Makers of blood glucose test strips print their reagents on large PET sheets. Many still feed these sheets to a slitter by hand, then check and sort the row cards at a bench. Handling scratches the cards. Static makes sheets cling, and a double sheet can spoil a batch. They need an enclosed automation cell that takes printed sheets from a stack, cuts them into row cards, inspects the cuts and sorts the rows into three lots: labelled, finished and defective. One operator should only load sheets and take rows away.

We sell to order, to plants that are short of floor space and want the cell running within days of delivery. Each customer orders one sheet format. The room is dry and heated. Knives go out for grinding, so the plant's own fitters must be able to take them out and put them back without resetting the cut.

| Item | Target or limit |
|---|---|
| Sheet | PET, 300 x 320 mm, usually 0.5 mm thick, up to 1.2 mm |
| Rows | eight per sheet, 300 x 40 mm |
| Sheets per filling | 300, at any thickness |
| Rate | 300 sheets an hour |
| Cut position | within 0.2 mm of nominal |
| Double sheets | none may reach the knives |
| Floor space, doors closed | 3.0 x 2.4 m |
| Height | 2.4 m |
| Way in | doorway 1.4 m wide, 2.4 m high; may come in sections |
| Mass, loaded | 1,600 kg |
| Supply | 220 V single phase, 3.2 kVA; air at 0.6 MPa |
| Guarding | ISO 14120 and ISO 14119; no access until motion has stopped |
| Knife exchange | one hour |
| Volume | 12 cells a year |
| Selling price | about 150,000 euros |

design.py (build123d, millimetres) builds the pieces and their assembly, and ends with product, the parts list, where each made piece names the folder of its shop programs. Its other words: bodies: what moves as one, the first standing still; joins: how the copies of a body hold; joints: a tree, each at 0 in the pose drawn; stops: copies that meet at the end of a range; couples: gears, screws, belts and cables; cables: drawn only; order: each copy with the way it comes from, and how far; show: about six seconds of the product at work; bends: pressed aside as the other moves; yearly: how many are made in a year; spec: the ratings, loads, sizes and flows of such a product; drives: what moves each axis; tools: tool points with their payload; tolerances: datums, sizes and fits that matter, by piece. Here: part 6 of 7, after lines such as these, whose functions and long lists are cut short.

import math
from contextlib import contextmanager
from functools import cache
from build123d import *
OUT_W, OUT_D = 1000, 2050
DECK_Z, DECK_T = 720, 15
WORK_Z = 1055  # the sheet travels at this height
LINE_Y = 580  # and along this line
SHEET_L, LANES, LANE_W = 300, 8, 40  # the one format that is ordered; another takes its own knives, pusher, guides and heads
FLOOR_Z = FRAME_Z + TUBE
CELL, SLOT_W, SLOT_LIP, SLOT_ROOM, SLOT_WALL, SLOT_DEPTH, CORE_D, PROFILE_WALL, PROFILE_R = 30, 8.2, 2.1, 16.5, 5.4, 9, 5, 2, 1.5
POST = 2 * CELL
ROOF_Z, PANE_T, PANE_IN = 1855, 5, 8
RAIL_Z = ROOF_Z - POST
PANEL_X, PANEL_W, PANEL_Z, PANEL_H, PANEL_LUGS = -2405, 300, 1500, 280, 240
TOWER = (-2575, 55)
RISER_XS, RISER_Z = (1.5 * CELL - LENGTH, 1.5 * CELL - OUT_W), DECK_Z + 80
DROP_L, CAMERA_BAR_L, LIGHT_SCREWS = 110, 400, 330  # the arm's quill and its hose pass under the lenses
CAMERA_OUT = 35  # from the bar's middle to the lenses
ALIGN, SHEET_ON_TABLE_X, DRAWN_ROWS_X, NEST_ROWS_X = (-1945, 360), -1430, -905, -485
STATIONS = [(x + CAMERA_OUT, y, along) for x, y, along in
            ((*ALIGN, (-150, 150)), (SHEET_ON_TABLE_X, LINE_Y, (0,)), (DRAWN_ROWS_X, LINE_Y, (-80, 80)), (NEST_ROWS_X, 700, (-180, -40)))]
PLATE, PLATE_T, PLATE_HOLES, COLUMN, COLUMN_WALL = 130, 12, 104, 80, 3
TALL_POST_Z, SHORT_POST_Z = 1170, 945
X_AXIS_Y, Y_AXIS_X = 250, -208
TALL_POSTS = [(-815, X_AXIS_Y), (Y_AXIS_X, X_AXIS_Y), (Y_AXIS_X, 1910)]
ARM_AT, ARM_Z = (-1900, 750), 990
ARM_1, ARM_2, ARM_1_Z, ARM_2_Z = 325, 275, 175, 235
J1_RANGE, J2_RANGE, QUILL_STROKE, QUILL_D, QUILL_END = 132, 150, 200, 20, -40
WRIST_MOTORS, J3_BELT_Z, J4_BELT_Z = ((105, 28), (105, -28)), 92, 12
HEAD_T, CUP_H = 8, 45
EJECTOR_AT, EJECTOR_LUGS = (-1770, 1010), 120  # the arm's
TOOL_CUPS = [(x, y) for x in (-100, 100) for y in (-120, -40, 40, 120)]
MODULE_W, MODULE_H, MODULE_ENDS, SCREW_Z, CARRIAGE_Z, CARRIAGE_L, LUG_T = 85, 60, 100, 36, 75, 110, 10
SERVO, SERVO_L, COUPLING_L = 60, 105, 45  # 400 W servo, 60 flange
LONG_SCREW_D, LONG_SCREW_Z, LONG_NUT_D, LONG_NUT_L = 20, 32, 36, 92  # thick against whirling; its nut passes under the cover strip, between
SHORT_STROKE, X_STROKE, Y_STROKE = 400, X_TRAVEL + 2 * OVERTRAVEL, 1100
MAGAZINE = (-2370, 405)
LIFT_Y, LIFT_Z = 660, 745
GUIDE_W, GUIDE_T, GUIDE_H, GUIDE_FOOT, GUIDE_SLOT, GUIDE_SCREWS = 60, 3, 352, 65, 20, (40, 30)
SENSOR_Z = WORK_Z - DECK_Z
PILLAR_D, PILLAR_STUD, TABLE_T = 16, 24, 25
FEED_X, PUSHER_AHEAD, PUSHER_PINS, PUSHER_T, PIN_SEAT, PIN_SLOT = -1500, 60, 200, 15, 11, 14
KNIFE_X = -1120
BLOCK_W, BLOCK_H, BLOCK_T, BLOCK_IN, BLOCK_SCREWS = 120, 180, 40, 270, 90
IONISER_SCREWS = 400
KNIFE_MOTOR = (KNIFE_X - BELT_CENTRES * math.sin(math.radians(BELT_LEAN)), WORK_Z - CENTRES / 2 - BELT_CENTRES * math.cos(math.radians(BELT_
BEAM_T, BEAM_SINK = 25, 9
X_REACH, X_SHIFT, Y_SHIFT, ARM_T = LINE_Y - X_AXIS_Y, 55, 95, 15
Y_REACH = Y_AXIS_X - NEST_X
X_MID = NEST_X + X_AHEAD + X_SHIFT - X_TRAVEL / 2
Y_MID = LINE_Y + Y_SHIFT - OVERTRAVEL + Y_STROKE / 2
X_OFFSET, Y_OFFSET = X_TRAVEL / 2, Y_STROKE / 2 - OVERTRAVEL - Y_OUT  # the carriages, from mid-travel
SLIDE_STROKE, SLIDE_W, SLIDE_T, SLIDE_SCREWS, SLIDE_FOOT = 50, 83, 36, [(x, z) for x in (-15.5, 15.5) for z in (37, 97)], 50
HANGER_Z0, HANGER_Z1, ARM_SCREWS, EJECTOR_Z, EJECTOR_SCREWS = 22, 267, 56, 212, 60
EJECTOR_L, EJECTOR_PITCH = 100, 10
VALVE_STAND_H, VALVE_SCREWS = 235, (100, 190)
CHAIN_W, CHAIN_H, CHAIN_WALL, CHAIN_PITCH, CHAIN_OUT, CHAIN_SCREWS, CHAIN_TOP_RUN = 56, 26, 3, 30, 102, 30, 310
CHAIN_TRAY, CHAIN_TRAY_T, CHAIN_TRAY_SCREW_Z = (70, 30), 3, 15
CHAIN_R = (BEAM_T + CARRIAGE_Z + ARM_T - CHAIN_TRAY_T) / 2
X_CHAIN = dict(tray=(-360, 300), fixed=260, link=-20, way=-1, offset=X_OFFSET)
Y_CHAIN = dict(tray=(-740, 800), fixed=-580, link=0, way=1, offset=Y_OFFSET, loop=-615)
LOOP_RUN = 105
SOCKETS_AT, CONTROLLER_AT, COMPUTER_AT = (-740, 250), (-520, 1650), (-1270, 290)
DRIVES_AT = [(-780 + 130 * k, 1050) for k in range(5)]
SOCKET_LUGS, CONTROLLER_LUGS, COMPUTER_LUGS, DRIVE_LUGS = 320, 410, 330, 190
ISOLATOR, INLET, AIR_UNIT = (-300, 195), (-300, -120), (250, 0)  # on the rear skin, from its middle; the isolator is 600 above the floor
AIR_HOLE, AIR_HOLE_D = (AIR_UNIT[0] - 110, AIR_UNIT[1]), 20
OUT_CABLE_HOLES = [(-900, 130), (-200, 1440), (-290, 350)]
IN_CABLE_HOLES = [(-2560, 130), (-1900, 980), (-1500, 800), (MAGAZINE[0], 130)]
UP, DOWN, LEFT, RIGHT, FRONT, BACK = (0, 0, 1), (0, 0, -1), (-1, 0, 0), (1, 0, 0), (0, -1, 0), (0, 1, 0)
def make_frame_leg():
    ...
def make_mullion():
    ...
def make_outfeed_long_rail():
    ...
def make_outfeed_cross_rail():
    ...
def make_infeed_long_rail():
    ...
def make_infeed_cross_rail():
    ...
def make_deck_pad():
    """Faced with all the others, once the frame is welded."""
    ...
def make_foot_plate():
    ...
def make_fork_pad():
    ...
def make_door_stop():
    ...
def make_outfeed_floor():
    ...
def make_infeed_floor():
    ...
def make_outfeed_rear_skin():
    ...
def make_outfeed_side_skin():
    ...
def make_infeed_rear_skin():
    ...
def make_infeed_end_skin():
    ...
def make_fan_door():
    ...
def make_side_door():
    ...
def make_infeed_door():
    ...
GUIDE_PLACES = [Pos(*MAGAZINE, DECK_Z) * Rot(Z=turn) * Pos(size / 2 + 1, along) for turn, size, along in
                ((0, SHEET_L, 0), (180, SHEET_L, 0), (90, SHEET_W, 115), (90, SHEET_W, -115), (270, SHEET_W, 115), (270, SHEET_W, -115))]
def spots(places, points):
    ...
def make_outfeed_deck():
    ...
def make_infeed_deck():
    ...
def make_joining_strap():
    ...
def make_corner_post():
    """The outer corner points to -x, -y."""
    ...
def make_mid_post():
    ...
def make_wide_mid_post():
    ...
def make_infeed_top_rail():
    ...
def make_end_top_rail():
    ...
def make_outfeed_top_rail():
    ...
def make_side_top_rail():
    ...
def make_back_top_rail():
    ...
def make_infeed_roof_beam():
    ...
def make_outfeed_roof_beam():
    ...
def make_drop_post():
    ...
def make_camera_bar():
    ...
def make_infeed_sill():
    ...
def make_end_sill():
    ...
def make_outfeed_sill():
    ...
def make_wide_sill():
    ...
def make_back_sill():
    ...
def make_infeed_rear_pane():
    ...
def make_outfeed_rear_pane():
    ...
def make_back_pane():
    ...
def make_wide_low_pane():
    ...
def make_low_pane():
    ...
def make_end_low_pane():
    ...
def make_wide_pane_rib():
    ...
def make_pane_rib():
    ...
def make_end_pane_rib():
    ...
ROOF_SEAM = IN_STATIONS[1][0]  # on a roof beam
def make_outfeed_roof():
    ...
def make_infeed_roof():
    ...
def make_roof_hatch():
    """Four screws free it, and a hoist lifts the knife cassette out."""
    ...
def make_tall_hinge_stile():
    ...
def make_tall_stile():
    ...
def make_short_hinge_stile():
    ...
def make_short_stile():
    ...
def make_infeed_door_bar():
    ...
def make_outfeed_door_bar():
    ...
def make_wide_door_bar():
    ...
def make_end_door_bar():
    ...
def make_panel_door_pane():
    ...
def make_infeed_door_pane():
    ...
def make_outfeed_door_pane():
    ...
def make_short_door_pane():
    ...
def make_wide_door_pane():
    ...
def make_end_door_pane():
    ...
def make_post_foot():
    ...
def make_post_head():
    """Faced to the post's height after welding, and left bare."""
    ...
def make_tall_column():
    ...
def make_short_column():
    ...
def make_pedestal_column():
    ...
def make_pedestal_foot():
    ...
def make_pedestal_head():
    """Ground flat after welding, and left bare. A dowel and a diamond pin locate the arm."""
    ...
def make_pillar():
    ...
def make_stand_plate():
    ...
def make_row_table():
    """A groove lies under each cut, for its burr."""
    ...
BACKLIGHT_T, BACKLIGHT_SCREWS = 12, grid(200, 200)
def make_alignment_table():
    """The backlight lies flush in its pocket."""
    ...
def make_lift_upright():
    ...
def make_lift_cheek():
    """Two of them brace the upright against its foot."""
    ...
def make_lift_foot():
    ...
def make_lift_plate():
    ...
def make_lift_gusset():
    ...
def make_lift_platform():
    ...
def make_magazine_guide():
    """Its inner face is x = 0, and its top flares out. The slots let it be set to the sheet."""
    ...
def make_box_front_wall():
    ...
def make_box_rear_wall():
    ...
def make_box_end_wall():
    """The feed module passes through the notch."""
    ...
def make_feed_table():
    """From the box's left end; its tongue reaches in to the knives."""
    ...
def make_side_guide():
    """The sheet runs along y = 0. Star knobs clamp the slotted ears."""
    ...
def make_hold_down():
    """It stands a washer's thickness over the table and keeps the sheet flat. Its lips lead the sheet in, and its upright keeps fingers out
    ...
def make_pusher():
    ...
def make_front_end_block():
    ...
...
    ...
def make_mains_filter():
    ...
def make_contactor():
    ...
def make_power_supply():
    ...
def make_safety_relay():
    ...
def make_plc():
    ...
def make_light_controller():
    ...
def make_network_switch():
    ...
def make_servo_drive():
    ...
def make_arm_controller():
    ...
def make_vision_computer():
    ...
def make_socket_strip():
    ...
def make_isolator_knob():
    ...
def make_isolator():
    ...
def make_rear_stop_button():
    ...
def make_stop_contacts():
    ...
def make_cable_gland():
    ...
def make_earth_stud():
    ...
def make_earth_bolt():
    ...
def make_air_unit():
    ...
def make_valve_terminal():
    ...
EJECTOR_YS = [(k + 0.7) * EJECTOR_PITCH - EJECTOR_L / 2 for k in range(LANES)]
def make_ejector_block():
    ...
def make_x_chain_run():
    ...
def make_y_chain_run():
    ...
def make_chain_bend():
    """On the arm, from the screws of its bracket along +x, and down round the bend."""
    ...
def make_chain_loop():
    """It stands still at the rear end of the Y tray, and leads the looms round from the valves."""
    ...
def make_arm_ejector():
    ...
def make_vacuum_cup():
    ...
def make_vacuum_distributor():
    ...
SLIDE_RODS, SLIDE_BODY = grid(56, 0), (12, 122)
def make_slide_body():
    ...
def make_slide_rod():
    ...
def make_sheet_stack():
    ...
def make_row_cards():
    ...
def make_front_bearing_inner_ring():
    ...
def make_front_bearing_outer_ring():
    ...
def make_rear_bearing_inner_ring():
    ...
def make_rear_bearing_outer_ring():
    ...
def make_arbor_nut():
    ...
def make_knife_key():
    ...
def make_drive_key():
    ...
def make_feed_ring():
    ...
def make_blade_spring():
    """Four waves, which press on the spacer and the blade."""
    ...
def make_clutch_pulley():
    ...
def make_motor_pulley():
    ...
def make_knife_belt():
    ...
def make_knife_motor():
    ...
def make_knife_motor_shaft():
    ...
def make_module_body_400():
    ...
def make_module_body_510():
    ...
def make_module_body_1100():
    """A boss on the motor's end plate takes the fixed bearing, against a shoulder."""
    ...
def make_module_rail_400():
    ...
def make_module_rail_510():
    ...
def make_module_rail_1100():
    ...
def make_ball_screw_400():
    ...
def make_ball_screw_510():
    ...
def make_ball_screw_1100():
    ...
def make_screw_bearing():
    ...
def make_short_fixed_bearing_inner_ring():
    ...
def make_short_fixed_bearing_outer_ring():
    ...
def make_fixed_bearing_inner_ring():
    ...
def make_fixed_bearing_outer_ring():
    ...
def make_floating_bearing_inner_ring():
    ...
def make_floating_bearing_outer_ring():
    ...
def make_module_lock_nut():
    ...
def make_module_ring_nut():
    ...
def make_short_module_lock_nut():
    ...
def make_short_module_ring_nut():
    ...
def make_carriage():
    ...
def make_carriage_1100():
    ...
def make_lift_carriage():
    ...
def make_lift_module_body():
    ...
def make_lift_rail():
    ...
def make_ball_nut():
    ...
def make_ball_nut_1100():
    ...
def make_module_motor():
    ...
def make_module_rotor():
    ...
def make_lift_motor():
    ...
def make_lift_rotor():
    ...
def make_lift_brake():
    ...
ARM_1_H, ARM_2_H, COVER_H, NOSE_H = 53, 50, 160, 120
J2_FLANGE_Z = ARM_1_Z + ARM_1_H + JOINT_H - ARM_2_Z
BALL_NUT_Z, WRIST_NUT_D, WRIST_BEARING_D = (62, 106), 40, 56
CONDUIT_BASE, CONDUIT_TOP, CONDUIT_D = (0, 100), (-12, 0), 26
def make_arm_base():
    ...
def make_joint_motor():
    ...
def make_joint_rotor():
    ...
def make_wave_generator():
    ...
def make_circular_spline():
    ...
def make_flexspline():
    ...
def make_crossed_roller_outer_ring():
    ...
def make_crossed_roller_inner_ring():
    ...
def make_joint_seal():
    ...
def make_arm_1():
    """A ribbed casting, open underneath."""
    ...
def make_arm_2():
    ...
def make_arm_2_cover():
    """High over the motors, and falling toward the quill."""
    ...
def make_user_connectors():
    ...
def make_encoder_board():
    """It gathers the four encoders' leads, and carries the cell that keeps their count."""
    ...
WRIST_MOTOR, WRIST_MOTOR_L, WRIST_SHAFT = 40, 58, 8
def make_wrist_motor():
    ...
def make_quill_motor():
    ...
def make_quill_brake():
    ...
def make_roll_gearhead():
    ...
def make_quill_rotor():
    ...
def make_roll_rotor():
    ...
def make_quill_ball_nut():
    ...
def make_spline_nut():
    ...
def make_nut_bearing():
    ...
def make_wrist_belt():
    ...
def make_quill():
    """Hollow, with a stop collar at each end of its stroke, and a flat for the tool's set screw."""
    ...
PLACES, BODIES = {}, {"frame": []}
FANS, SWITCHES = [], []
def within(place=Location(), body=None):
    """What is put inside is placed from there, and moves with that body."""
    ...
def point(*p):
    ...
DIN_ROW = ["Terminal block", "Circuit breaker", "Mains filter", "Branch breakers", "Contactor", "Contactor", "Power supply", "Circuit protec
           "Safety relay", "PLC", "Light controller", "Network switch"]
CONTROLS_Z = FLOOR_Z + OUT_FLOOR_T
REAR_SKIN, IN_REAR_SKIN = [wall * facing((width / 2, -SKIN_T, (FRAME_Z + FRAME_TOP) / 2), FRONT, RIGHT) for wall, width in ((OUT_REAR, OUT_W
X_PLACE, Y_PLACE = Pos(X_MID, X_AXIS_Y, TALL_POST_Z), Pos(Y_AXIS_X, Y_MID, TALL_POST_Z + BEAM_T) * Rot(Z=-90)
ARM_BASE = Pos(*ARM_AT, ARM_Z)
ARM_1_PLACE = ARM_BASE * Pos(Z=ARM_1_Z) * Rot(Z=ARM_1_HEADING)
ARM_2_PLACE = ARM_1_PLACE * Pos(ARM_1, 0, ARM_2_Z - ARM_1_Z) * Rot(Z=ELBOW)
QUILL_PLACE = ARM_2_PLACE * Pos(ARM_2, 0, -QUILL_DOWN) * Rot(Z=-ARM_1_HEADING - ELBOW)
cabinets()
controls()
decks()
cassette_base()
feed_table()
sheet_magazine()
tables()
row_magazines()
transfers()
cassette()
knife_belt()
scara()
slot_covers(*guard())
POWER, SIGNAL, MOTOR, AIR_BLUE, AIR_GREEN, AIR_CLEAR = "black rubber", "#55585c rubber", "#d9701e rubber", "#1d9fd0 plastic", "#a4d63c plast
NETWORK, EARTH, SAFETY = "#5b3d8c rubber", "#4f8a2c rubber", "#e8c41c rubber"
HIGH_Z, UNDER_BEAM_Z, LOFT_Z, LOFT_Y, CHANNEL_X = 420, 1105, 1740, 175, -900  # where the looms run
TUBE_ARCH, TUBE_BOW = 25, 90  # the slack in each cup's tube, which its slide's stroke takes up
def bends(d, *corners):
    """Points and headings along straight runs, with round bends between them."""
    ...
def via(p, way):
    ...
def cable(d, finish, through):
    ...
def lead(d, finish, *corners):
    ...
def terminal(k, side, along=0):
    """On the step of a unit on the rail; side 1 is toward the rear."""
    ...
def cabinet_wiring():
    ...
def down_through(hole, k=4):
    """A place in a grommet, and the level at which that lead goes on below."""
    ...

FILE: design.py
def motor_cables():
    """One cable to each servo carries its power, its encoder and, for the lift, its brake."""
    knife, feed, lift, across, along = [[(x, y, CONTROLS_Z + 160), (x, y, HIGH_Z + 12 * k)] for k, (x, y) in enumerate(DRIVES_AT)]

    def rise(start, hole, k, above):
        x, y, _ = down_through(hole, k)
        return [*start, (start[1][0], y, start[1][2]), (x, y, start[1][2]), (x, y, above)]

    x, z = KNIFE_MOTOR
    lead(9, MOTOR, *rise(knife, IN_CABLE_HOLES[2], 4, z), (IN_CABLE_HOLES[2][0], 700, z), (x - 40, 700, z))
    x, z = FEED_X - SHORT_STROKE / 2 - MODULE_ENDS - COUPLING_L - SERVO_L, SHORT_POST_Z + SCREW_Z
    way = rise(feed, IN_CABLE_HOLES[1], 0, DECK_Z + 60)
    lead(9, POWER, *way, (x - 90, way[-1][1], DECK_Z + 60), (x - 90, LINE_Y, DECK_Z + 60), (x - 90, LINE_Y, z), (x, LINE_Y, z))
    z = LIFT_Z - SHORT_STROKE / 2 - MODULE_ENDS - COUPLING_L - 60
    lead(9, MOTOR, *lift, (lift[1][0], 900, lift[1][2]), (MAGAZINE[0], 900, lift[1][2]), (MAGAZINE[0], 900, z), (MAGAZINE[0], LIFT_Y - SCREW_Z + SERVO / 2, z))
    x, z = X_MID - X_STROKE / 2 - MODULE_ENDS - COUPLING_L - 60, TALL_POST_Z + BEAM_T + SCREW_Z
    way = rise(across, OUT_CABLE_HOLES[0], 8, z)
    lead(9, POWER, *way, (x, way[-1][1], z), (x, X_AXIS_Y - SERVO / 2, z))
    y, z = Y_MID + Y_STROKE / 2 + MODULE_ENDS + COUPLING_L + SERVO_L - 15, TALL_POST_Z + 2 * BEAM_T + LONG_SCREW_Z
    way, beside = rise(along, OUT_CABLE_HOLES[1], 5, UNDER_BEAM_Z), Y_AXIS_X + PLATE / 2 + 20
    lead(9, POWER, *way, (beside, *way[-1][1:]), (beside, y, UNDER_BEAM_Z), (Y_AXIS_X, y, UNDER_BEAM_Z), (Y_AXIS_X, y, z - SERVO * 0.45))


def arm_cables():
    with within(ARM_BASE):
        socket, inside, motor, board, conduit_foot = point(0, 130, 60), point(0, 100, 60), point(0, SERVO / 2 + 8, 60), point(40, 75, 60), point(*CONDUIT_BASE, ARM_1_Z + 10)
    x, y, z = down_through(IN_CABLE_HOLES[1], 4)
    side = CONTROLLER_AT[0] - CONTROLLER_LUGS / 2 + 15
    lead(12, POWER, (side, 1550, 300), (CHANNEL_X + 30, 1550, 300), (CHANNEL_X + 30, y, 300), (x, y, 300), (x, y, socket[2]), socket, motor)
    lead(4, SIGNAL, inside, (inside[0], board[1], board[2]), board)
    lead(12, POWER, inside, conduit_foot)
    with within(ARM_1_PLACE, "arm 1"):
        crown = via((130, 0, 355), RIGHT)
    with within(ARM_2_PLACE, "arm 2"):
        mouth = (*CONDUIT_TOP, COVER_H + 14)
        cable(CONDUIT_D, POWER, [["frame", conduit_foot, list(UP)], ["frame", [*conduit_foot[:2], conduit_foot[2] + 120], list(UP)]] + crown + via(mouth, DOWN))
        (x3, y3), (x4, y4) = WRIST_MOTORS
        lead(4, SIGNAL, mouth, (*CONDUIT_TOP, J2_FLANGE_Z + SERVO_L))
        for x, y, z in ((x3, y3, J3_BELT_Z - 30), (x4, y4, J4_BELT_Z + 80)):
            lead(3, SIGNAL, mouth, (*CONDUIT_TOP, COVER_H - 7), (55, math.copysign(6, y), COVER_H - 7), (60, y, z), (x - WRIST_MOTOR / 2, y, z))
        rising = via((52, 0, COVER_H + 26), UP) + via((150, 0, COVER_H + 150), RIGHT)
    with within(QUILL_PLACE, "quill"):
        cable(6, POWER, rising + bends(6, (0, 0, BALL_NUT_Z[1] + QUILL_STROKE + 12), (0, 0, QUILL_END)))
        with within(Pos(Z=QUILL_END - HEAD_T)):
            for x, y in TOOL_CUPS:
                out = Vector(x, 2 * y).normalized()
                cable(4, AIR_CLEAR, via((*list(out * 15)[:2], -9), out) + via((x / 2, math.copysign(max(50, abs(y) * 0.7), y), 6), UP) + via((x, y, HEAD_T + 10), DOWN))


def guard_cables():
    """Cameras, lights, switches and signals come down the two ducts, and through the decks."""
    used = [0, 0]

    def home(d, finish, start, end):
        """start: its corners as far as the loft; end: from the channel under the deck to its terminal."""
        side = int(start[0][0] > -OUT_W - 100)
        k, used[side] = used[side], used[side] + 1
        x, y, z = RISER_XS[side] + 6 * (k % 3 - 1), POST + 10 + 7 * (k // 3), LOFT_Z - 6 * k
        hole_x, hole_y, level = down_through((IN_CABLE_HOLES[0], OUT_CABLE_HOLES[0])[side], k)
        last = start[-1]
        loft = [(*last[:2], z), (last[0], LOFT_Y, z), (x, LOFT_Y, z), (x, y, z)]
        lead(d, finish, *start, *loft, (x, y, RISER_Z - 15), (hole_x, hole_y, DECK_Z + 20), (hole_x, hole_y, level), (end[0][0], hole_y, level), (*end[0][:2], level), *end)

    ports = iter(range(7))
    for n, (x, y, cameras) in enumerate(STATIONS):
        under = RAIL_Z - DROP_L - POST
        for along in cameras:
            port = (COMPUTER_AT[0] - 90 + 30 * next(ports), COMPUTER_AT[1] + 130, FLOOR_Z + 60)
            home(5, POWER, [(x - CAMERA_OUT - 2, y + along, under + CELL + 1)], [(port[0], port[1] + 50, port[2]), port])
        home(4, SIGNAL, [(x + 14, y - 100, under - 14), (x + 45, y - 100, under - 14)], [terminal(DIN_ROW.index("Light controller"), -1, 8 * n - 16)])
    plc, relay = DIN_ROW.index("PLC"), DIN_ROW.index("Safety relay")
    entry = (PANEL_X + PANEL_ENTRY[0], CELL + PANEL_DEPTH[0] + 30, PANEL_Z + PANEL_ENTRY[1])
    home(6, SIGNAL, [entry, (entry[0], LOFT_Y + 40, entry[2])], [terminal(relay, -1, -6)])
    home(5, SIGNAL, [(*TOWER, ROOF_Z + PANE_T + TOWER_TIER_Z), (*TOWER, RAIL_Z + 15), (TOWER[0], LOFT_Y + 60, RAIL_Z + 15)], [terminal(plc, -1, -60)])

    def plug(place, x):
        with within(place):
            return [point(x, -28, z) for z in (34, 70)]

    chain = [SWITCHES[k] for k in (3, 4, 0, 1, 2, 5, 6, 7, 8, 9, 10)]
    for a, b in zip(chain, chain[1:]):
        start, end = plug(a, -10), plug(b, 10)[::-1]
        corner = [] if a.orientation == b.orientation else [(start[1][0], LOFT_Y, start[1][2]), (end[0][0], LOFT_Y, start[1][2])] if a is chain[1] else [(end[0][0], *start[1][1:])]
        lead(4, SIGNAL, *start, *corner, *end)
    home(4, SIGNAL, plug(chain[0], 10), [terminal(relay, -1, 6)])
    rear = plug(SWITCHES[11], 10)
    home(4, SIGNAL, [*rear, (ROOF_SEAM - 80, *rear[1][1:])], [terminal(relay, -1, 14)])

    def sensor(start, hole, k, end):
        x, y, level = down_through(hole, k)
        lead(4, SIGNAL, *start, (*start[-1][:2], DECK_Z + 30), (x, y, DECK_Z + 30), (x, y, level), (end[0], y, level), (*end[:2], level), end)

    x, z = MAGAZINE[0] - SHEET_L / 2 - 1 - GUIDE_T - 36, DECK_Z + SENSOR_Z
    sensor([(x, MAGAZINE[1], z), (x - 35, MAGAZINE[1], z), (x - 35, IN_CABLE_HOLES[3][1] + 45, z)], IN_CABLE_HOLES[3], 6, terminal(plc, -1, -40))
    for k, (x, y, z) in enumerate(spots(GUIDE_PLACES[4:], [(GUIDE_T + 50, 0, SENSOR_Z)])):
        sensor([(x, y, z + 6), (x, y - 55, z + 6)], IN_CABLE_HOLES[3], 5 - 2 * k, terminal(plc, -1, 8 * k))
    z = WORK_Z - TABLE_T - 30
    sensor([(*ALIGN, WORK_Z - BACKLIGHT_T), (*ALIGN, z), (ALIGN[0] - 160, ALIGN[1], z), (ALIGN[0] - 160, IN_CABLE_HOLES[1][1], z)], IN_CABLE_HOLES[1], 6, terminal(DIN_ROW.index("Light controller"), -1, 16))
    x, y, z = KNIFE_X + BLOCK_W / 2 + 12, LINE_Y - IONISER_SCREWS / 2 + 15, WORK_Z + BLOCK_H / 2
    sensor([(x, y, z), (x, y - 50, z), (x + 40, y - 50, z)], OUT_CABLE_HOLES[0], 7, terminal(plc, -1, -20))

def head_tubes(name, carriage, shift, reach, level, head_turn, finishes, chain_end):
    """From the end of the drag chain to the slide and the ejectors, and from these to each cup."""
    with within(carriage * Pos(0, 0, CARRIAGE_Z) * Pos(shift, reach, ARM_T / 2 - level) * Rot(Z=180 * (reach > 0)), name):
        arm_top, span, face = level + ARM_T / 2 + 5, abs(reach) - chain_end, SLIDE_T / 2
        for k, finish in enumerate(finishes):
            x = 9 * (k - 2)
            end = via((x, face - 22, EJECTOR_Z + EJECTOR_L / 2), DOWN) if k in (0, 1, 4) else bends(6, (x + 40 * (k - 2.5), -50, EJECTOR_Z + 45), (x, -50, SLIDE_BODY[1] - 15 - 60 * (k - 2)), (x, -face, SLIDE_BODY[1] - 15 - 60 * (k - 2)))
            cable(6, finish, via((x, span, arm_top), (0, -1, 0.6)) + via((x, 50, EJECTOR_Z + 90 + 5 * k), FRONT) + end)
        lead(3, SIGNAL, (0, -10, EJECTOR_Z + EJECTOR_YS[0] - 4), (0, -10, SLIDE_BODY[1]))  # to the reed switches
        for k, (x, y, _) in enumerate(spots([Rot(Z=head_turn)], ROW_CUPS)):
            side, z = math.copysign(1, x), EJECTOR_Z + EJECTOR_YS[k % LANES]
            bow = side * max(abs(x) + 10, TUBE_BOW)
            start = via((side * (EJECTOR_SCREWS / 2 - 6), -10, z), (side, 0, 0))
            arch = via((0.7 * bow, 0.35 * y - 5, z + TUBE_ARCH), (bow, y, 0)) + via((bow, 0.75 * y, z - 15), DOWN)
            with within(body=name + " pickup"):
                cable(4, AIR_CLEAR, start + arch + via((side * max(abs(x), 58), 0.9 * y, 70), DOWN) + via((x, y, 10), DOWN))


def air_and_chains():
    with within(REAR_SKIN):
        inlet, dump = [[point(x, AIR_UNIT[1] + y, z) for x, z in ((AIR_UNIT[0] - 60, 30), (AIR_HOLE[0], 30), (AIR_HOLE[0], -120))] for y in (2.5, -4.5)]
        lead(8, AIR_BLUE, (AIR_UNIT[0] + 60, AIR_UNIT[1], 30), (AIR_UNIT[0] + 130, AIR_UNIT[1], 30), (AIR_UNIT[0] + 130, -402, 30), (AIR_UNIT[0] + 130, -402, 500))
    valves = Vector(Y_AXIS_X + VALVE_STAND_X + PLATE_T / 2, TALL_POSTS[2][1], TALL_POST_Z + BEAM_T + VALVE_SCREWS[1])
    plc = terminal(DIN_ROW.index("PLC"), 1, 60)
    relay = terminal(DIN_ROW.index("Safety relay"), 1, 8)
    lead(4, SAFETY, *dump, (dump[-1][0], relay[1] + 60, dump[-1][2]), (*relay[:2], dump[-1][2]), relay)
    chain_foot = down_through(OUT_CABLE_HOLES[2], 8)[:2]
    x_slide = [[(*chain_foot, DECK_Z), (*chain_foot, z)] for z in (585, 595)]
    y_looms = [(valves.X + 126, valves.Y - 32, valves.Z - 10 + 16 * k) for k in range(3)]
    ports = [(valves.X + 25 * (k + 1), valves.Y - 40, valves.Z - 25) for k in range(4)] + y_looms[:1]
    bus = terminal(DIN_ROW.index("PLC"), 1, 45)
    lines = ((8, inlet), (6, [plc, (*plc[:2], HIGH_Z + 70)]), (6, x_slide[0]), (6, x_slide[1]), (6, [bus, (*bus[:2], HIGH_Z + 100)]))
    for k, (d, start) in enumerate(lines):  # the valves' air and coils, both lines of the X slide, and the Y head's bus and 24 V
        x, y, _ = down_through(OUT_CABLE_HOLES[1], (0, 3, 6, 7, 4)[k])
        low, run, riser, (port, _, top) = start[-1][2], UNDER_BEAM_Z + 9 * k, valves.Y - 75 - 9 * k, ports[k]
        lead(d, POWER, *start, (x, start[-1][1], low), (x, y, low), (x, y, run), (valves.X - 6, y, run), (valves.X - 6, riser, run), (valves.X - 6, riser, top), (port, riser, top), ports[k])
    end, arm_rear = EJECTOR_AT[0] - EJECTOR_LUGS / 2 + 10, ARM_AT[1] + 130
    for k, d, finish, start, z in ((5, 6, AIR_BLUE, inlet[-1:], DECK_Z + 40), (8, 4, SIGNAL, [plc, (*plc[:2], HIGH_Z + 85)], DECK_Z + 58)):  # the arm's ejector
        x, y, _ = down_through(IN_CABLE_HOLES[1], k)
        lead(d, finish, *start, (-870, *start[-1][1:]), (-870, y, start[-1][2]), (x, y, start[-1][2]), (x, y, z), (x + 25, EJECTOR_AT[1], z), (end, EJECTOR_AT[1], z))
    lead(6, POWER, (*EJECTOR_AT, DECK_Z + 70), (*EJECTOR_AT, ARM_Z + 30), (ARM_AT[0] + 25, arm_rear + 60, ARM_Z + 30), (ARM_AT[0] + 25, arm_rear, ARM_Z + 30))
    for k, (x, y, z) in enumerate(spots(GUIDE_PLACES[4:], [(GUIDE_T + 50, 0, SENSOR_Z - 5)])):  # the separator nozzles
        hole_x, hole_y, _ = down_through(IN_CABLE_HOLES[3], 2 - 2 * k)
        level = 575 + 8 * k
        lead(6, AIR_BLUE, inlet[-1], (-880, *inlet[-1][1:]), (-880, inlet[-1][1], level), (-880, 165, level), (hole_x, 165, level), (hole_x, hole_y, level + 40),
             (hole_x, hole_y, DECK_Z + 60), (x, y - 40, DECK_Z + 120), (x, y - 40, z), (x, y, z))
    y_carriage, x_carriage = Y_PLACE * Pos(Y_OFFSET, 0, BEAM_T), X_PLACE * Pos(X_OFFSET, 0, BEAM_T)
    low, high = CHAIN_TRAY_T + CHAIN_H / 2, CHAIN_TRAY_T + CHAIN_H / 2 + 2 * CHAIN_R
    def through_chain(name, chain, y):
        """One of three looms that lie side by side in a chain."""
        way, link = chain["way"], chain["offset"] + chain["link"]
        bend, out, back = link + way * CHAIN_TOP_RUN, (way, 0, 0), (-way, 0, 0)
        fixed = via((chain["fixed"] - way * CHAIN_PITCH, y, low), out)
        with within(body=name):
            return fixed + via((bend, y, low), out) + via((bend + way * CHAIN_R, y, low + CHAIN_R), UP) + via((bend, y, high), back) + via((link - way * CHAIN_PITCH / 2, y, high), back)
    for k in range(3):
        across = CHAIN_OUT + 15 * (k - 1)
        x, z = Y_AXIS_X + across, TALL_POST_Z + BEAM_T + low
        y = Y_MID - Y_CHAIN["loop"] + LOOP_RUN
        start = via(y_looms[k], RIGHT) + via((x, y - 55, z + 2 * CHAIN_R + 35), DOWN)
        start += via((x, y, z + 2 * CHAIN_R), BACK) + via((x, y + CHAIN_R, z + CHAIN_R), DOWN) + via((x, y, z), FRONT)
        with within(Y_PLACE):
            loom = through_chain("y transfer", Y_CHAIN, across)
            with within(body="y transfer"):
                cable(14, POWER, start + loom + via((Y_OFFSET - 55 - 15 * k, 50, high + 8), FRONT) + via((Y_OFFSET + Y_SHIFT + 14 * (k - 1), -20, high - 5), (1, -1, 0)))
        hole_x, hole_y, _ = down_through(OUT_CABLE_HOLES[2], 4 * k)
        y, z = X_AXIS_Y + across, TALL_POST_Z + low
        start = bends(14, (hole_x, hole_y, DECK_Z), (hole_x - 15, y, z), (X_MID + X_CHAIN["tray"][1] - 5, y, z))[:-1]
        with within(X_PLACE):
            loom = through_chain("x transfer", X_CHAIN, across)
            with within(body="x transfer"):
                cable(14, POWER, start + loom + via((X_OFFSET + 60 - 15 * k, 150, high + 5), BACK) + via((X_OFFSET - X_SHIFT + 20, 205 - 15 * k, high - 5), LEFT))
    for k, (finish, source) in enumerate(((SIGNAL, plc), (AIR_BLUE, inlet[-1]))):  # the X head's bus and 24 V, and its ejectors' air
        x, y, _ = down_through(OUT_CABLE_HOLES[2], 4 * k)
        z = 560 + 10 * k
        lead(6, finish, source, (*source[:2], z), (x - 60, source[1], z), (x - 60, y, z), (x, y, z), (x, y, DECK_Z))
    head_tubes("x transfer", x_carriage, -X_SHIFT, X_REACH, ARM_LEVELS[0], 0, [AIR_CLEAR] * 4 + [SIGNAL], 185)
    head_tubes("y transfer", y_carriage, Y_SHIFT, -Y_REACH, ARM_LEVELS[1], 90, [AIR_BLUE] * 2 + [AIR_GREEN] * 2 + [POWER], 20)


cabinet_wiring()
motor_cables()
arm_cables()
guard_cables()
air_and_chains()


if __name__ == "__main__":
    assembly = Compound(children=[
        *[at * make_infeed_long_rail() for at in PLACES["Infeed long rail"]],  # Infeed long rail
        *[at * make_frame_leg() for at in PLACES["Frame leg"]],  # Frame leg
        *[at * make_infeed_cross_rail() for at in PLACES["Infeed cross rail"]],  # Infeed cross rail
        *[at * make_mullion() for at in PLACES["Mullion"]],  # Mullion
        *[at * make_infeed_floor() for at in PLACES["Infeed floor"]],  # Infeed floor
        *[at * make_outfeed_long_rail() for at in PLACES["Outfeed long rail"]],  # Outfeed long rail
        *[at * make_outfeed_cross_rail() for at in PLACES["Outfeed cross rail"]],  # Outfeed cross rail
        *[at * make_outfeed_floor() for at in PLACES["Outfeed floor"]],  # Outfeed floor
        *[at * make_deck_pad() for at in PLACES["Deck pad"]],  # Deck pad
        *[at * make_foot_plate() for at in PLACES["Foot plate"]],  # Foot plate
        *[at * make_fork_pad() for at in PLACES["Fork pad"]],  # Fork pad
        *[at * make_infeed_rear_skin() for at in PLACES["Infeed rear skin"]],  # Infeed rear skin
        *[at * make_infeed_end_skin() for at in PLACES["Infeed end skin"]],  # Infeed end skin
        *[at * make_outfeed_rear_skin() for at in PLACES["Outfeed rear skin"]],  # Outfeed rear skin
        *[at * make_outfeed_side_skin() for at in PLACES["Outfeed side skin"]],  # Outfeed side skin
        *[at * make_door_stop() for at in PLACES["Door stop"]],  # Door stop
        *[at * make_infeed_door() for at in PLACES["Infeed door"]],  # Infeed door
        *[at * make_cabinet_hinge_frame_leaf() for at in PLACES["Cabinet hinge frame leaf"]],  # Cabinet hinge frame leaf
        *[at * make_cabinet_hinge_door_leaf() for at in PLACES["Cabinet hinge door leaf"]],  # Cabinet hinge door leaf
        *[at * make_fan_door() for at in PLACES["Fan door"]],  # Fan door
        *[at * make_earth_stud() for at in PLACES["Earth stud"]],  # Earth stud
        *[at * make_side_door() for at in PLACES["Side door"]],  # Side door
        *[at * make_castor() for at in PLACES["Castor"]],  # Castor
        *[at * make_nut_m16() for at in PLACES["Nut M16"]],  # Nut M16
        *[at * make_levelling_foot() for at in PLACES["Levelling foot"]],  # Levelling foot
        *[at * make_foot_pad() for at in PLACES["Foot pad"]],  # Foot pad
        *[at * make_door_buffer() for at in PLACES["Door buffer"]],  # Door buffer
        *[at * make_lock_case() for at in PLACES["Lock case"]],  # Lock case
        *[at * make_lock_barrel() for at in PLACES["Lock barrel"]],  # Lock barrel
        *[at * make_lock_cam() for at in PLACES["Lock cam"]],  # Lock cam
        *[at * make_fan() for at in PLACES["Fan"]],  # Fan
        *[at * make_fan_guard() for at in PLACES["Fan guard"]],  # Fan guard
        *[at * make_nut_m4() for at in PLACES["Nut M4"]],  # Nut M4
        *[at * make_earth_bolt() for at in PLACES["Earth bolt"]],  # Earth bolt
        *[at * make_nut_m6() for at in PLACES["Nut M6"]],  # Nut M6
        *[at * make_wiring_duct() for at in PLACES["Wiring duct"]],  # Wiring duct
        *[at * make_duct_lid() for at in PLACES["Duct lid"]],  # Duct lid
        *[at * make_din_rail() for at in PLACES["DIN rail"]],  # DIN rail
        *[at * make_terminal_block() for at in PLACES["Terminal block"]],  # Terminal block
        *[at * make_circuit_breaker() for at in PLACES["Circuit breaker"]],  # Circuit breaker
        *[at * make_mains_filter() for at in PLACES["Mains filter"]],  # Mains filter
        *[at * make_branch_breakers() for at in PLACES["Branch breakers"]],  # Branch breakers
        *[at * make_contactor() for at in PLACES["Contactor"]],  # Contactor
        *[at * make_power_supply() for at in PLACES["Power supply"]],  # Power supply
        *[at * make_circuit_protector() for at in PLACES["Circuit protector"]],  # Circuit protector
        *[at * make_safety_relay() for at in PLACES["Safety relay"]],  # Safety relay
        *[at * make_plc() for at in PLACES["PLC"]],  # PLC
        *[at * make_light_controller() for at in PLACES["Light controller"]],  # Light controller
        *[at * make_network_switch() for at in PLACES["Network switch"]],  # Network switch
        *[at * make_socket_strip() for at in PLACES["Socket strip"]],  # Socket strip
        *[at * make_arm_controller() for at in PLACES["Arm controller"]],  # Arm controller
        *[at * make_servo_drive() for at in PLACES["Servo drive"]],  # Servo drive
        *[at * make_vision_computer() for at in PLACES["Vision computer"]],  # Vision computer
        *[at * make_lift_shroud() for at in PLACES["Lift shroud"]],  # Lift shroud
        *[at * make_stop_contacts() for at in PLACES["Stop contacts"]],  # Stop contacts
        *[at * make_rear_stop_button() for at in PLACES["Rear stop button"]],  # Rear stop button
        *[at * make_isolator() for at in PLACES["Isolator"]],  # Isolator
        *[at * make_isolator_knob() for at in PLACES["Isolator knob"]],  # Isolator knob
        *[at * make_skin_grommet() for at in PLACES["Skin grommet"]],  # Skin grommet
        *[at * make_cable_gland() for at in PLACES["Cable gland"]],  # Cable gland
        *[at * make_lock_nut_m20() for at in PLACES["Lock nut M20"]],  # Lock nut M20
        *[at * make_air_unit() for at in PLACES["Air unit"]],  # Air unit
        *[at * make_infeed_deck() for at in PLACES["Infeed deck"]],  # Infeed deck
        *[at * make_grommet() for at in PLACES["Grommet"]],  # Grommet
        *[at * make_outfeed_deck() for at in PLACES["Outfeed deck"]],  # Outfeed deck
        *[at * make_joining_strap() for at in PLACES["Joining strap"]],  # Joining strap
        *[at * make_post_foot() for at in PLACES["Post foot"]],  # Post foot
        *[at * make_short_column() for at in PLACES["Short column"]],  # Short column
        *[at * make_post_head() for at in PLACES["Post head"]],  # Post head
        *[at * make_cassette_base() for at in PLACES["Cassette base"]],  # Cassette base
        *[at * make_diamond_pin() for at in PLACES["Diamond pin"]],  # Diamond pin
        *[at * make_cassette_dowel() for at in PLACES["Cassette dowel"]],  # Cassette dowel
        *[at * make_box_end_wall() for at in PLACES["Box end wall"]],  # Box end wall
        *[at * make_module_body_400() for at in PLACES["Module body 400"]],  # Module body 400
        *[at * make_module_motor() for at in PLACES["Module motor"]],  # Module motor
        *[at * make_ball_screw_400() for at in PLACES["Ball screw 400"]],  # Ball screw 400
        *[at * make_module_rotor() for at in PLACES["Module rotor"]],  # Module rotor
        *[at * make_carriage() for at in PLACES["Carriage"]],  # Carriage
        *[at * make_ball_nut() for at in PLACES["Ball nut"]],  # Ball nut
        *[at * make_module_rail_400() for at in PLACES["Module rail 400"]],  # Module rail 400
        *[at * make_short_fixed_bearing_inner_ring() for at in PLACES["Short fixed bearing inner ring"]],  # Short fixed bearing inner ring
        *[at * make_short_fixed_bearing_outer_ring() for at in PLACES["Short fixed bearing outer ring"]],  # Short fixed bearing outer ring
        *[at * make_short_module_lock_nut() for at in PLACES["Short module lock nut"]],  # Short module lock nut
        *[at * make_short_module_ring_nut() for at in PLACES["Short module ring nut"]],  # Short module ring nut
        *[at * make_screw_bearing() for at in PLACES["Screw bearing"]],  # Screw bearing
        *[at * make_pusher() for at in PLACES["Pusher"]],  # Pusher
        *[at * make_pusher_pin() for at in PLACES["Pusher pin"]],  # Pusher pin
        *[at * make_box_front_wall() for at in PLACES["Box front wall"]],  # Box front wall
        *[at * make_box_rear_wall() for at in PLACES["Box rear wall"]],  # Box rear wall
        *[at * make_knife_motor() for at in PLACES["Knife motor"]],  # Knife motor
        *[at * make_knife_motor_shaft() for at in PLACES["Knife motor shaft"]],  # Knife motor shaft
        *[at * make_washer_m6() for at in PLACES["Washer M6"]],  # Washer M6
        *[at * make_angle_bracket() for at in PLACES["Angle bracket"]],  # Angle bracket
        *[at * make_feed_table() for at in PLACES["Feed table"]],  # Feed table
        *[at * make_side_guide() for at in PLACES["Side guide"]],  # Side guide
        *[at * make_star_knob() for at in PLACES["Star knob"]],  # Star knob
        *[at * make_hold_down() for at in PLACES["Hold-down"]],  # Hold-down
        *[at * make_lift_foot() for at in PLACES["Lift foot"]],  # Lift foot
        *[at * make_lift_cheek() for at in PLACES["Lift cheek"]],  # Lift cheek
        *[at * make_lift_upright() for at in PLACES["Lift upright"]],  # Lift upright
        *[at * make_lift_module_body() for at in PLACES["Lift module body"]],  # Lift module body
        *[at * make_lift_motor() for at in PLACES["Lift motor"]],  # Lift motor
        *[at * make_lift_rotor() for at in PLACES["Lift rotor"]],  # Lift rotor
        *[at * make_lift_carriage() for at in PLACES["Lift carriage"]],  # Lift carriage
        *[at * make_lift_rail() for at in PLACES["Lift rail"]],  # Lift rail
        *[at * make_lift_brake() for at in PLACES["Lift brake"]],  # Lift brake
        *[at * make_lift_gusset() for at in PLACES["Lift gusset"]],  # Lift gusset
        *[at * make_lift_plate() for at in PLACES["Lift plate"]],  # Lift plate
        *[at * make_lift_platform() for at in PLACES["Lift platform"]],  # Lift platform
        *[at * make_magazine_guide() for at in PLACES["Magazine guide"]],  # Magazine guide
        *[at * make_stack_sensor() for at in PLACES["Stack sensor"]],  # Stack sensor
        *[at * make_sheet_stack() for at in PLACES["Sheet stack"]],  # Sheet stack
        *[at * make_separator_plug() for at in PLACES["Separator plug"]],  # Separator plug
        *[at * make_separator_lip() for at in PLACES["Separator lip"]],  # Separator lip
        *[at * make_separator_nozzle() for at in PLACES["Separator nozzle"]],  # Separator nozzle
        *[at * make_stand_plate() for at in PLACES["Stand plate"]],  # Stand plate
        *[at * make_pillar() for at in PLACES["Pillar"]],  # Pillar
        *[at * make_alignment_table() for at in PLACES["Alignment table"]],  # Alignment table
        *[at * make_backlight() for at in PLACES["Backlight"]],  # Backlight
        *[at * make_row_table() for at in PLACES["Row table"]],  # Row table
        *[at * make_shelf_foot() for at in PLACES["Shelf foot"]],  # Shelf foot
        *[at * make_shelf_post() for at in PLACES["Shelf post"]],  # Shelf post
        *[at * make_shelf() for at in PLACES["Shelf"]],  # Shelf
        *[at * make_nest_wall() for at in PLACES["Nest wall"]],  # Nest wall
        *[at * make_magazine_tray() for at in PLACES["Magazine tray"]],  # Magazine tray
        *[at * make_magazine_wall() for at in PLACES["Magazine wall"]],  # Magazine wall
        *[at * make_divider() for at in PLACES["Divider"]],  # Divider
        *[at * make_row_cards() for at in PLACES["Row cards"]],  # Row cards
        *[at * make_thumb_screw() for at in PLACES["Thumb screw"]],  # Thumb screw
        *[at * make_tall_column() for at in PLACES["Tall column"]],  # Tall column
        *[at * make_x_beam() for at in PLACES["X beam"]],  # X beam
        *[at * make_rear_bearer() for at in PLACES["Rear bearer"]],  # Rear bearer
        *[at * make_valve_stand() for at in PLACES["Valve stand"]],  # Valve stand
        *[at * make_y_beam() for at in PLACES["Y beam"]],  # Y beam
        *[at * make_module_body_510() for at in PLACES["Module body 510"]],  # Module body 510
        *[at * make_ball_screw_510() for at in PLACES["Ball screw 510"]],  # Ball screw 510
        *[at * make_module_rail_510() for at in PLACES["Module rail 510"]],  # Module rail 510
        *[at * make_x_arm() for at in PLACES["X arm"]],  # X arm
        *[at * make_hanger() for at in PLACES["Hanger"]],  # Hanger
        *[at * make_ejector_block() for at in PLACES["Ejector block"]],  # Ejector block
        *[at * make_slide_body() for at in PLACES["Slide body"]],  # Slide body
        *[at * make_slide_rod() for at in PLACES["Slide rod"]],  # Slide rod
        *[at * make_row_head() for at in PLACES["Row head"]],  # Row head
        *[at * make_vacuum_cup() for at in PLACES["Vacuum cup"]],  # Vacuum cup
        *[at * make_module_body_1100() for at in PLACES["Module body 1100"]],  # Module body 1100
        *[at * make_ball_screw_1100() for at in PLACES["Ball screw 1100"]],  # Ball screw 1100
        *[at * make_carriage_1100() for at in PLACES["Carriage 1100"]],  # Carriage 1100
        *[at * make_ball_nut_1100() for at in PLACES["Ball nut 1100"]],  # Ball nut 1100
        *[at * make_module_rail_1100() for at in PLACES["Module rail 1100"]],  # Module rail 1100
        *[at * make_fixed_bearing_inner_ring() for at in PLACES["Fixed bearing inner ring"]],  # Fixed bearing inner ring
        *[at * make_fixed_bearing_outer_ring() for at in PLACES["Fixed bearing outer ring"]],  # Fixed bearing outer ring
        *[at * make_floating_bearing_inner_ring() for at in PLACES["Floating bearing inner ring"]],  # Floating bearing inner ring
        *[at * make_floating_bearing_outer_ring() for at in PLACES["Floating bearing outer ring"]],  # Floating bearing outer ring
        *[at * make_module_lock_nut() for at in PLACES["Module lock nut"]],  # Module lock nut
        *[at * make_module_ring_nut() for at in PLACES["Module ring nut"]],  # Module ring nut
        *[at * make_y_arm() for at in PLACES["Y arm"]],  # Y arm
        *[at * make_x_chain_tray() for at in PLACES["X chain tray"]],  # X chain tray
        *[at * make_x_chain_run() for at in PLACES["X chain run"]],  # X chain run
        *[at * make_chain_bend() for at in PLACES["Chain bend"]],  # Chain bend
        *[at * make_y_chain_tray() for at in PLACES["Y chain tray"]],  # Y chain tray
        *[at * make_y_chain_run() for at in PLACES["Y chain run"]],  # Y chain run
        *[at * make_chain_loop() for at in PLACES["Chain loop"]],  # Chain loop
        *[at * make_valve_terminal() for at in PLACES["Valve terminal"]],  # Valve terminal
        *[at * make_arbor() for at in PLACES["Arbor"]],  # Arbor
        *[at * make_knife_key() for at in PLACES["Knife key"]],  # Knife key
        *[at * make_filler_sleeve() for at in PLACES["Filler sleeve"]],  # Filler sleeve
        *[at * make_setting_shim() for at in PLACES["Setting shim"]],  # Setting shim
        *[at * make_blade_spacer() for at in PLACES["Blade spacer"]],  # Blade spacer
        *[at * make_feed_ring() for at in PLACES["Feed ring"]],  # Feed ring
        *[at * make_knife_ring() for at in PLACES["Knife ring"]],  # Knife ring
        *[at * make_blade_spring() for at in PLACES["Blade spring"]],  # Blade spring
        *[at * make_blade() for at in PLACES["Blade"]],  # Blade
        *[at * make_arbor_nut() for at in PLACES["Arbor nut"]],  # Arbor nut
        *[at * make_rear_end_block() for at in PLACES["Rear end block"]],  # Rear end block
        *[at * make_rear_bearing_inner_ring() for at in PLACES["Rear bearing inner ring"]],  # Rear bearing inner ring
        *[at * make_rear_bearing_outer_ring() for at in PLACES["Rear bearing outer ring"]],  # Rear bearing outer ring
        *[at * make_bearing_retainer() for at in PLACES["Bearing retainer"]],  # Bearing retainer
        *[at * make_bearing_spacer() for at in PLACES["Bearing spacer"]],  # Bearing spacer
        *[at * make_drive_key() for at in PLACES["Drive key"]],  # Drive key
        *[at * make_arbor_gear() for at in PLACES["Arbor gear"]],  # Arbor gear
        *[at * make_clutch_pulley() for at in PLACES["Clutch pulley"]],  # Clutch pulley
        *[at * make_gear_sleeve() for at in PLACES["Gear sleeve"]],  # Gear sleeve
        *[at * make_end_washer() for at in PLACES["End washer"]],  # End washer
        *[at * make_lock_washer() for at in PLACES["Lock washer"]],  # Lock washer
        *[at * make_front_end_block() for at in PLACES["Front end block"]],  # Front end block
        *[at * make_front_bearing_inner_ring() for at in PLACES["Front bearing inner ring"]],  # Front bearing inner ring
        *[at * make_front_bearing_outer_ring() for at in PLACES["Front bearing outer ring"]],  # Front bearing outer ring
        *[at * make_cassette_top() for at in PLACES["Cassette top"]],  # Cassette top
        *[at * make_dowel() for at in PLACES["Dowel"]],  # Dowel
        *[at * make_arm_diamond_pin() for at in PLACES["Arm diamond pin"]],  # Arm diamond pin
        *[at * make_lifting_eye() for at in PLACES["Lifting eye"]],  # Lifting eye
        *[at * make_ioniser() for at in PLACES["Ioniser"]],  # Ioniser
        *[at * make_motor_pulley() for at in PLACES["Motor pulley"]],  # Motor pulley
        *[at * make_knife_belt() for at in PLACES["Knife belt"]],  # Knife belt
        *[at * make_belt_hood() for at in PLACES["Belt hood"]],  # Belt hood
        *[at * make_pedestal_foot() for at in PLACES["Pedestal foot"]],  # Pedestal foot
        *[at * make_pedestal_column() for at in PLACES["Pedestal column"]],  # Pedestal column
        *[at * make_pedestal_head() for at in PLACES["Pedestal head"]],  # Pedestal head
        *[at * make_arm_ejector() for at in PLACES["Arm ejector"]],  # Arm ejector
        *[at * make_arm_base() for at in PLACES["Arm base"]],  # Arm base
        *[at * make_encoder_board() for at in PLACES["Encoder board"]],  # Encoder board
        *[at * make_arm_1() for at in PLACES["Arm 1"]],  # Arm 1
        *[at * make_joint_motor() for at in PLACES["Joint motor"]],  # Joint motor
        *[at * make_joint_rotor() for at in PLACES["Joint rotor"]],  # Joint rotor
        *[at * make_wave_generator() for at in PLACES["Wave generator"]],  # Wave generator
        *[at * make_flexspline() for at in PLACES["Flexspline"]],  # Flexspline
        *[at * make_circular_spline() for at in PLACES["Circular spline"]],  # Circular spline
        *[at * make_crossed_roller_outer_ring() for at in PLACES["Crossed roller outer ring"]],  # Crossed roller outer ring
        *[at * make_joint_seal() for at in PLACES["Joint seal"]],  # Joint seal
        *[at * make_crossed_roller_inner_ring() for at in PLACES["Crossed roller inner ring"]],  # Crossed roller inner ring
        *[at * make_arm_2() for at in PLACES["Arm 2"]],  # Arm 2
        *[at * make_arm_2_cover() for at in PLACES["Arm 2 cover"]],  # Arm 2 cover
        *[at * make_user_connectors() for at in PLACES["User connectors"]],  # User connectors
        *[at * make_nut_bearing() for at in PLACES["Nut bearing"]],  # Nut bearing
        *[at * make_quill_motor() for at in PLACES["Quill motor"]],  # Quill motor
        *[at * make_quill_rotor() for at in PLACES["Quill rotor"]],  # Quill rotor
        *[at * make_wrist_motor() for at in PLACES["Wrist motor"]],  # Wrist motor
        *[at * make_roll_rotor() for at in PLACES["Roll rotor"]],  # Roll rotor
        *[at * make_quill_ball_nut() for at in PLACES["Quill ball nut"]],  # Quill ball nut
        *[at * make_spline_nut() for at in PLACES["Spline nut"]],  # Spline nut
        *[at * make_wrist_belt() for at in PLACES["Wrist belt"]],  # Wrist belt
        *[at * make_quill_brake() for at in PLACES["Quill brake"]],  # Quill brake
        *[at * make_roll_gearhead() for at in PLACES["Roll gearhead"]],  # Roll gearhead
        *[at * make_quill() for at in PLACES["Quill"]],  # Quill
        *[at * make_sheet_head() for at in PLACES["Sheet head"]],  # Sheet head
        *[at * make_tool_hub() for at in PLACES["Tool hub"]],  # Tool hub
        *[at * make_vacuum_distributor() for at in PLACES["Vacuum distributor"]],  # Vacuum distributor
        *[at * make_corner_post() for at in PLACES["Corner post"]],  # Corner post
        *[at * make_infeed_sill() for at in PLACES["Infeed sill"]],  # Infeed sill
        *[at * make_mid_post() for at in PLACES["Mid post"]],  # Mid post
        *[at * make_infeed_top_rail() for at in PLACES["Infeed top rail"]],  # Infeed top rail
        *[at * make_infeed_rear_pane() for at in PLACES["Infeed rear pane"]],  # Infeed rear pane
        *[at * make_long_wedge() for at in PLACES["Long wedge"]],  # Long wedge
        *[at * make_end_sill() for at in PLACES["End sill"]],  # End sill
        *[at * make_end_low_pane() for at in PLACES["End low pane"]],  # End low pane
        *[at * make_short_wedge() for at in PLACES["Short wedge"]],  # Short wedge
        *[at * make_end_pane_rib() for at in PLACES["End pane rib"]],  # End pane rib

        *[at * make_end_top_rail() for at in PLACES["End top rail"]],  # End top rail
        *[at * make_infeed_roof_beam() for at in PLACES["Infeed roof beam"]],  # Infeed roof beam
        *[at * make_drop_post() for at in PLACES["Drop post"]],  # Drop post
        *[at * make_camera_bar() for at in PLACES["Camera bar"]],  # Camera bar
        *[at * make_hammer_nut() for at in PLACES["Hammer nut"]],  # Hammer nut
        *[at * make_bar_light() for at in PLACES["Bar light"]],  # Bar light
        *[at * make_camera() for at in PLACES["Camera"]],  # Camera
        *[at * make_wide_camera() for at in PLACES["Wide camera"]],  # Wide camera
        *[at * make_outfeed_sill() for at in PLACES["Outfeed sill"]],  # Outfeed sill
        *[at * make_outfeed_top_rail() for at in PLACES["Outfeed top rail"]],  # Outfeed top rail
        *[at * make_wide_sill() for at in PLACES["Wide sill"]],  # Wide sill
        *[at * make_wide_mid_post() for at in PLACES["Wide mid post"]],  # Wide mid post
        *[at * make_wide_low_pane() for at in PLACES["Wide low pane"]],  # Wide low pane
        *[at * make_wide_pane_rib() for at in PLACES["Wide pane rib"]],  # Wide pane rib
        *[at * make_low_pane() for at in PLACES["Low pane"]],  # Low pane
        *[at * make_pane_rib() for at in PLACES["Pane rib"]],  # Pane rib
        *[at * make_side_top_rail() for at in PLACES["Side top rail"]],  # Side top rail
        *[at * make_outfeed_rear_pane() for at in PLACES["Outfeed rear pane"]],  # Outfeed rear pane
        *[at * make_back_sill() for at in PLACES["Back sill"]],  # Back sill
        *[at * make_back_pane() for at in PLACES["Back pane"]],  # Back pane
        *[at * make_back_top_rail() for at in PLACES["Back top rail"]],  # Back top rail
        *[at * make_outfeed_roof_beam() for at in PLACES["Outfeed roof beam"]],  # Outfeed roof beam
        *[at * make_panel_case() for at in PLACES["Panel case"]],  # Panel case
        *[at * make_touch_screen() for at in PLACES["Touch screen"]],  # Touch screen
        *[at * make_stop_button() for at in PLACES["Stop button"]],  # Stop button
        *[at * make_push_button() for at in PLACES["Push button"]],  # Push button
        *[at * make_door_switch() for at in PLACES["Door switch"]],  # Door switch
        *[at * make_tall_hinge_stile() for at in PLACES["Tall hinge stile"]],  # Tall hinge stile
        *[at * make_infeed_door_bar() for at in PLACES["Infeed door bar"]],  # Infeed door bar
        *[at * make_panel_door_pane() for at in PLACES["Panel door pane"]],  # Panel door pane
        *[at * make_tall_stile() for at in PLACES["Tall stile"]],  # Tall stile
        *[at * make_door_handle() for at in PLACES["Door handle"]],  # Door handle
        *[at * make_door_strike() for at in PLACES["Door strike"]],  # Door strike
        *[at * make_lift_off_post_leaf() for at in PLACES["Lift-off post leaf"]],  # Lift-off post leaf
        *[at * make_lift_off_door_leaf() for at in PLACES["Lift-off door leaf"]],  # Lift-off door leaf
        *[at * make_infeed_door_pane() for at in PLACES["Infeed door pane"]],  # Infeed door pane
        *[at * make_short_hinge_stile() for at in PLACES["Short hinge stile"]],  # Short hinge stile
        *[at * make_end_door_bar() for at in PLACES["End door bar"]],  # End door bar
        *[at * make_end_door_pane() for at in PLACES["End door pane"]],  # End door pane
        *[at * make_short_stile() for at in PLACES["Short stile"]],  # Short stile
        *[at * make_hinge_post_leaf() for at in PLACES["Hinge post leaf"]],  # Hinge post leaf
        *[at * make_hinge_door_leaf() for at in PLACES["Hinge door leaf"]],  # Hinge door leaf
        *[at * make_outfeed_door_bar() for at in PLACES["Outfeed door bar"]],  # Outfeed door bar
        *[at * make_outfeed_door_pane() for at in PLACES["Outfeed door pane"]],  # Outfeed door pane
        *[at * make_wide_door_bar() for at in PLACES["Wide door bar"]],  # Wide door bar
        *[at * make_wide_door_pane() for at in PLACES["Wide door pane"]],  # Wide door pane
        *[at * make_short_door_pane() for at in PLACES["Short door pane"]],  # Short door pane
        *[at * make_infeed_roof() for at in PLACES["Infeed roof"]],  # Infeed roof
        *[at * make_tower_base() for at in PLACES["Tower base"]],  # Tower base
        *[at * make_green_lamp() for at in PLACES["Green lamp"]],  # Green lamp
        *[at * make_yellow_lamp() for at in PLACES["Yellow lamp"]],  # Yellow lamp
        *[at * make_red_lamp() for at in PLACES["Red lamp"]],  # Red lamp
        *[at * make_roof_hatch() for at in PLACES["Roof hatch"]],  # Roof hatch
        *[at * make_outfeed_roof() for at in PLACES["Outfeed roof"]],  # Outfeed roof
        *[at * make_roof_bush() for at in PLACES["Roof bush"]],  # Roof bush
        *[at * make_slot_cover(108) for at in PLACES["Slot cover 108"]],  # Slot cover 108
        *[at * make_slot_cover(168) for at in PLACES["Slot cover 168"]],  # Slot cover 168
        *[at * make_slot_cover(243) for at in PLACES["Slot cover 243"]],  # Slot cover 243
        *[at * make_slot_cover(273) for at in PLACES["Slot cover 273"]],  # Slot cover 273
        *[at * make_slot_cover(303) for at in PLACES["Slot cover 303"]],  # Slot cover 303
        *[at * make_slot_cover(351) for at in PLACES["Slot cover 351"]],  # Slot cover 351
        *[at * make_slot_cover(461) for at in PLACES["Slot cover 461"]],  # Slot cover 461
        *[at * make_slot_cover(493) for at in PLACES["Slot cover 493"]],  # Slot cover 493
        *[at * make_slot_cover(517) for at in PLACES["Slot cover 517"]],  # Slot cover 517
        *[at * make_slot_cover(790) for at in PLACES["Slot cover 790"]],  # Slot cover 790
        *[at * make_slot_cover(880) for at in PLACES["Slot cover 880"]],  # Slot cover 880
        *[at * make_slot_cover(990) for at in PLACES["Slot cover 990"]],  # Slot cover 990
        *[at * make_slot_cover(1075) for at in PLACES["Slot cover 1075"]],  # Slot cover 1075
        *[at * make_slot_cover(1080) for at in PLACES["Slot cover 1080"]],  # Slot cover 1080
        *[at * make_slot_cover(1135) for at in PLACES["Slot cover 1135"]],  # Slot cover 1135
        *[at * make_slot_cover(1540) for at in PLACES["Slot cover 1540"]],  # Slot cover 1540
        *[at * make_slot_cover(1930) for at in PLACES["Slot cover 1930"]],  # Slot cover 1930
        *[at * make_screw("Button", 4, 6) for at in PLACES["Button screw M4x6"]],  # Button screw M4x6
        *[at * make_screw("Button", 4, 8) for at in PLACES["Button screw M4x8"]],  # Button screw M4x8
        *[at * make_screw("Button", 4, 12) for at in PLACES["Button screw M4x12"]],  # Button screw M4x12
        *[at * make_screw("Button", 5, 10) for at in PLACES["Button screw M5x10"]],  # Button screw M5x10
        *[at * make_screw("Button", 5, 12) for at in PLACES["Button screw M5x12"]],  # Button screw M5x12
        *[at * make_screw("Button", 5, 16) for at in PLACES["Button screw M5x16"]],  # Button screw M5x16
        *[at * make_screw("Button", 5, 20) for at in PLACES["Button screw M5x20"]],  # Button screw M5x20
        *[at * make_screw("Button", 6, 12) for at in PLACES["Button screw M6x12"]],  # Button screw M6x12
        *[at * make_screw("Button", 6, 16) for at in PLACES["Button screw M6x16"]],  # Button screw M6x16
        *[at * make_screw("Button", 6, 20) for at in PLACES["Button screw M6x20"]],  # Button screw M6x20
        *[at * make_screw("Button", 6, 30) for at in PLACES["Button screw M6x30"]],  # Button screw M6x30
        *[at * make_screw("Cap", 4, 12) for at in PLACES["Cap screw M4x12"]],  # Cap screw M4x12
        *[at * make_screw("Cap", 4, 50) for at in PLACES["Cap screw M4x50"]],  # Cap screw M4x50
        *[at * make_screw("Cap", 5, 12) for at in PLACES["Cap screw M5x12"]],  # Cap screw M5x12
        *[at * make_screw("Cap", 5, 16) for at in PLACES["Cap screw M5x16"]],  # Cap screw M5x16
        *[at * make_screw("Cap", 5, 20) for at in PLACES["Cap screw M5x20"]],  # Cap screw M5x20
        *[at * make_screw("Cap", 6, 16) for at in PLACES["Cap screw M6x16"]],  # Cap screw M6x16
        *[at * make_screw("Cap", 6, 20) for at in PLACES["Cap screw M6x20"]],  # Cap screw M6x20
        *[at * make_screw("Cap", 6, 25) for at in PLACES["Cap screw M6x25"]],  # Cap screw M6x25
        *[at * make_screw("Cap", 6, 30) for at in PLACES["Cap screw M6x30"]],  # Cap screw M6x30
        *[at * make_screw("Cap", 6, 35) for at in PLACES["Cap screw M6x35"]],  # Cap screw M6x35
        *[at * make_screw("Cap", 8, 12) for at in PLACES["Cap screw M8x12"]],  # Cap screw M8x12
        *[at * make_screw("Cap", 8, 16) for at in PLACES["Cap screw M8x16"]],  # Cap screw M8x16
        *[at * make_screw("Cap", 8, 20) for at in PLACES["Cap screw M8x20"]],  # Cap screw M8x20
        *[at * make_screw("Cap", 8, 25) for at in PLACES["Cap screw M8x25"]],  # Cap screw M8x25
        *[at * make_screw("Cap", 8, 30) for at in PLACES["Cap screw M8x30"]],  # Cap screw M8x30
        *[at * make_screw("Cap", 8, 35) for at in PLACES["Cap screw M8x35"]],  # Cap screw M8x35
        *[at * make_screw("Cap", 8, 50) for at in PLACES["Cap screw M8x50"]],  # Cap screw M8x50
        *[at * make_screw("Countersunk", 4, 10) for at in PLACES["Countersunk screw M4x10"]],  # Countersunk screw M4x10
        *[at * make_screw("Countersunk", 5, 16) for at in PLACES["Countersunk screw M5x16"]],  # Countersunk screw M5x16
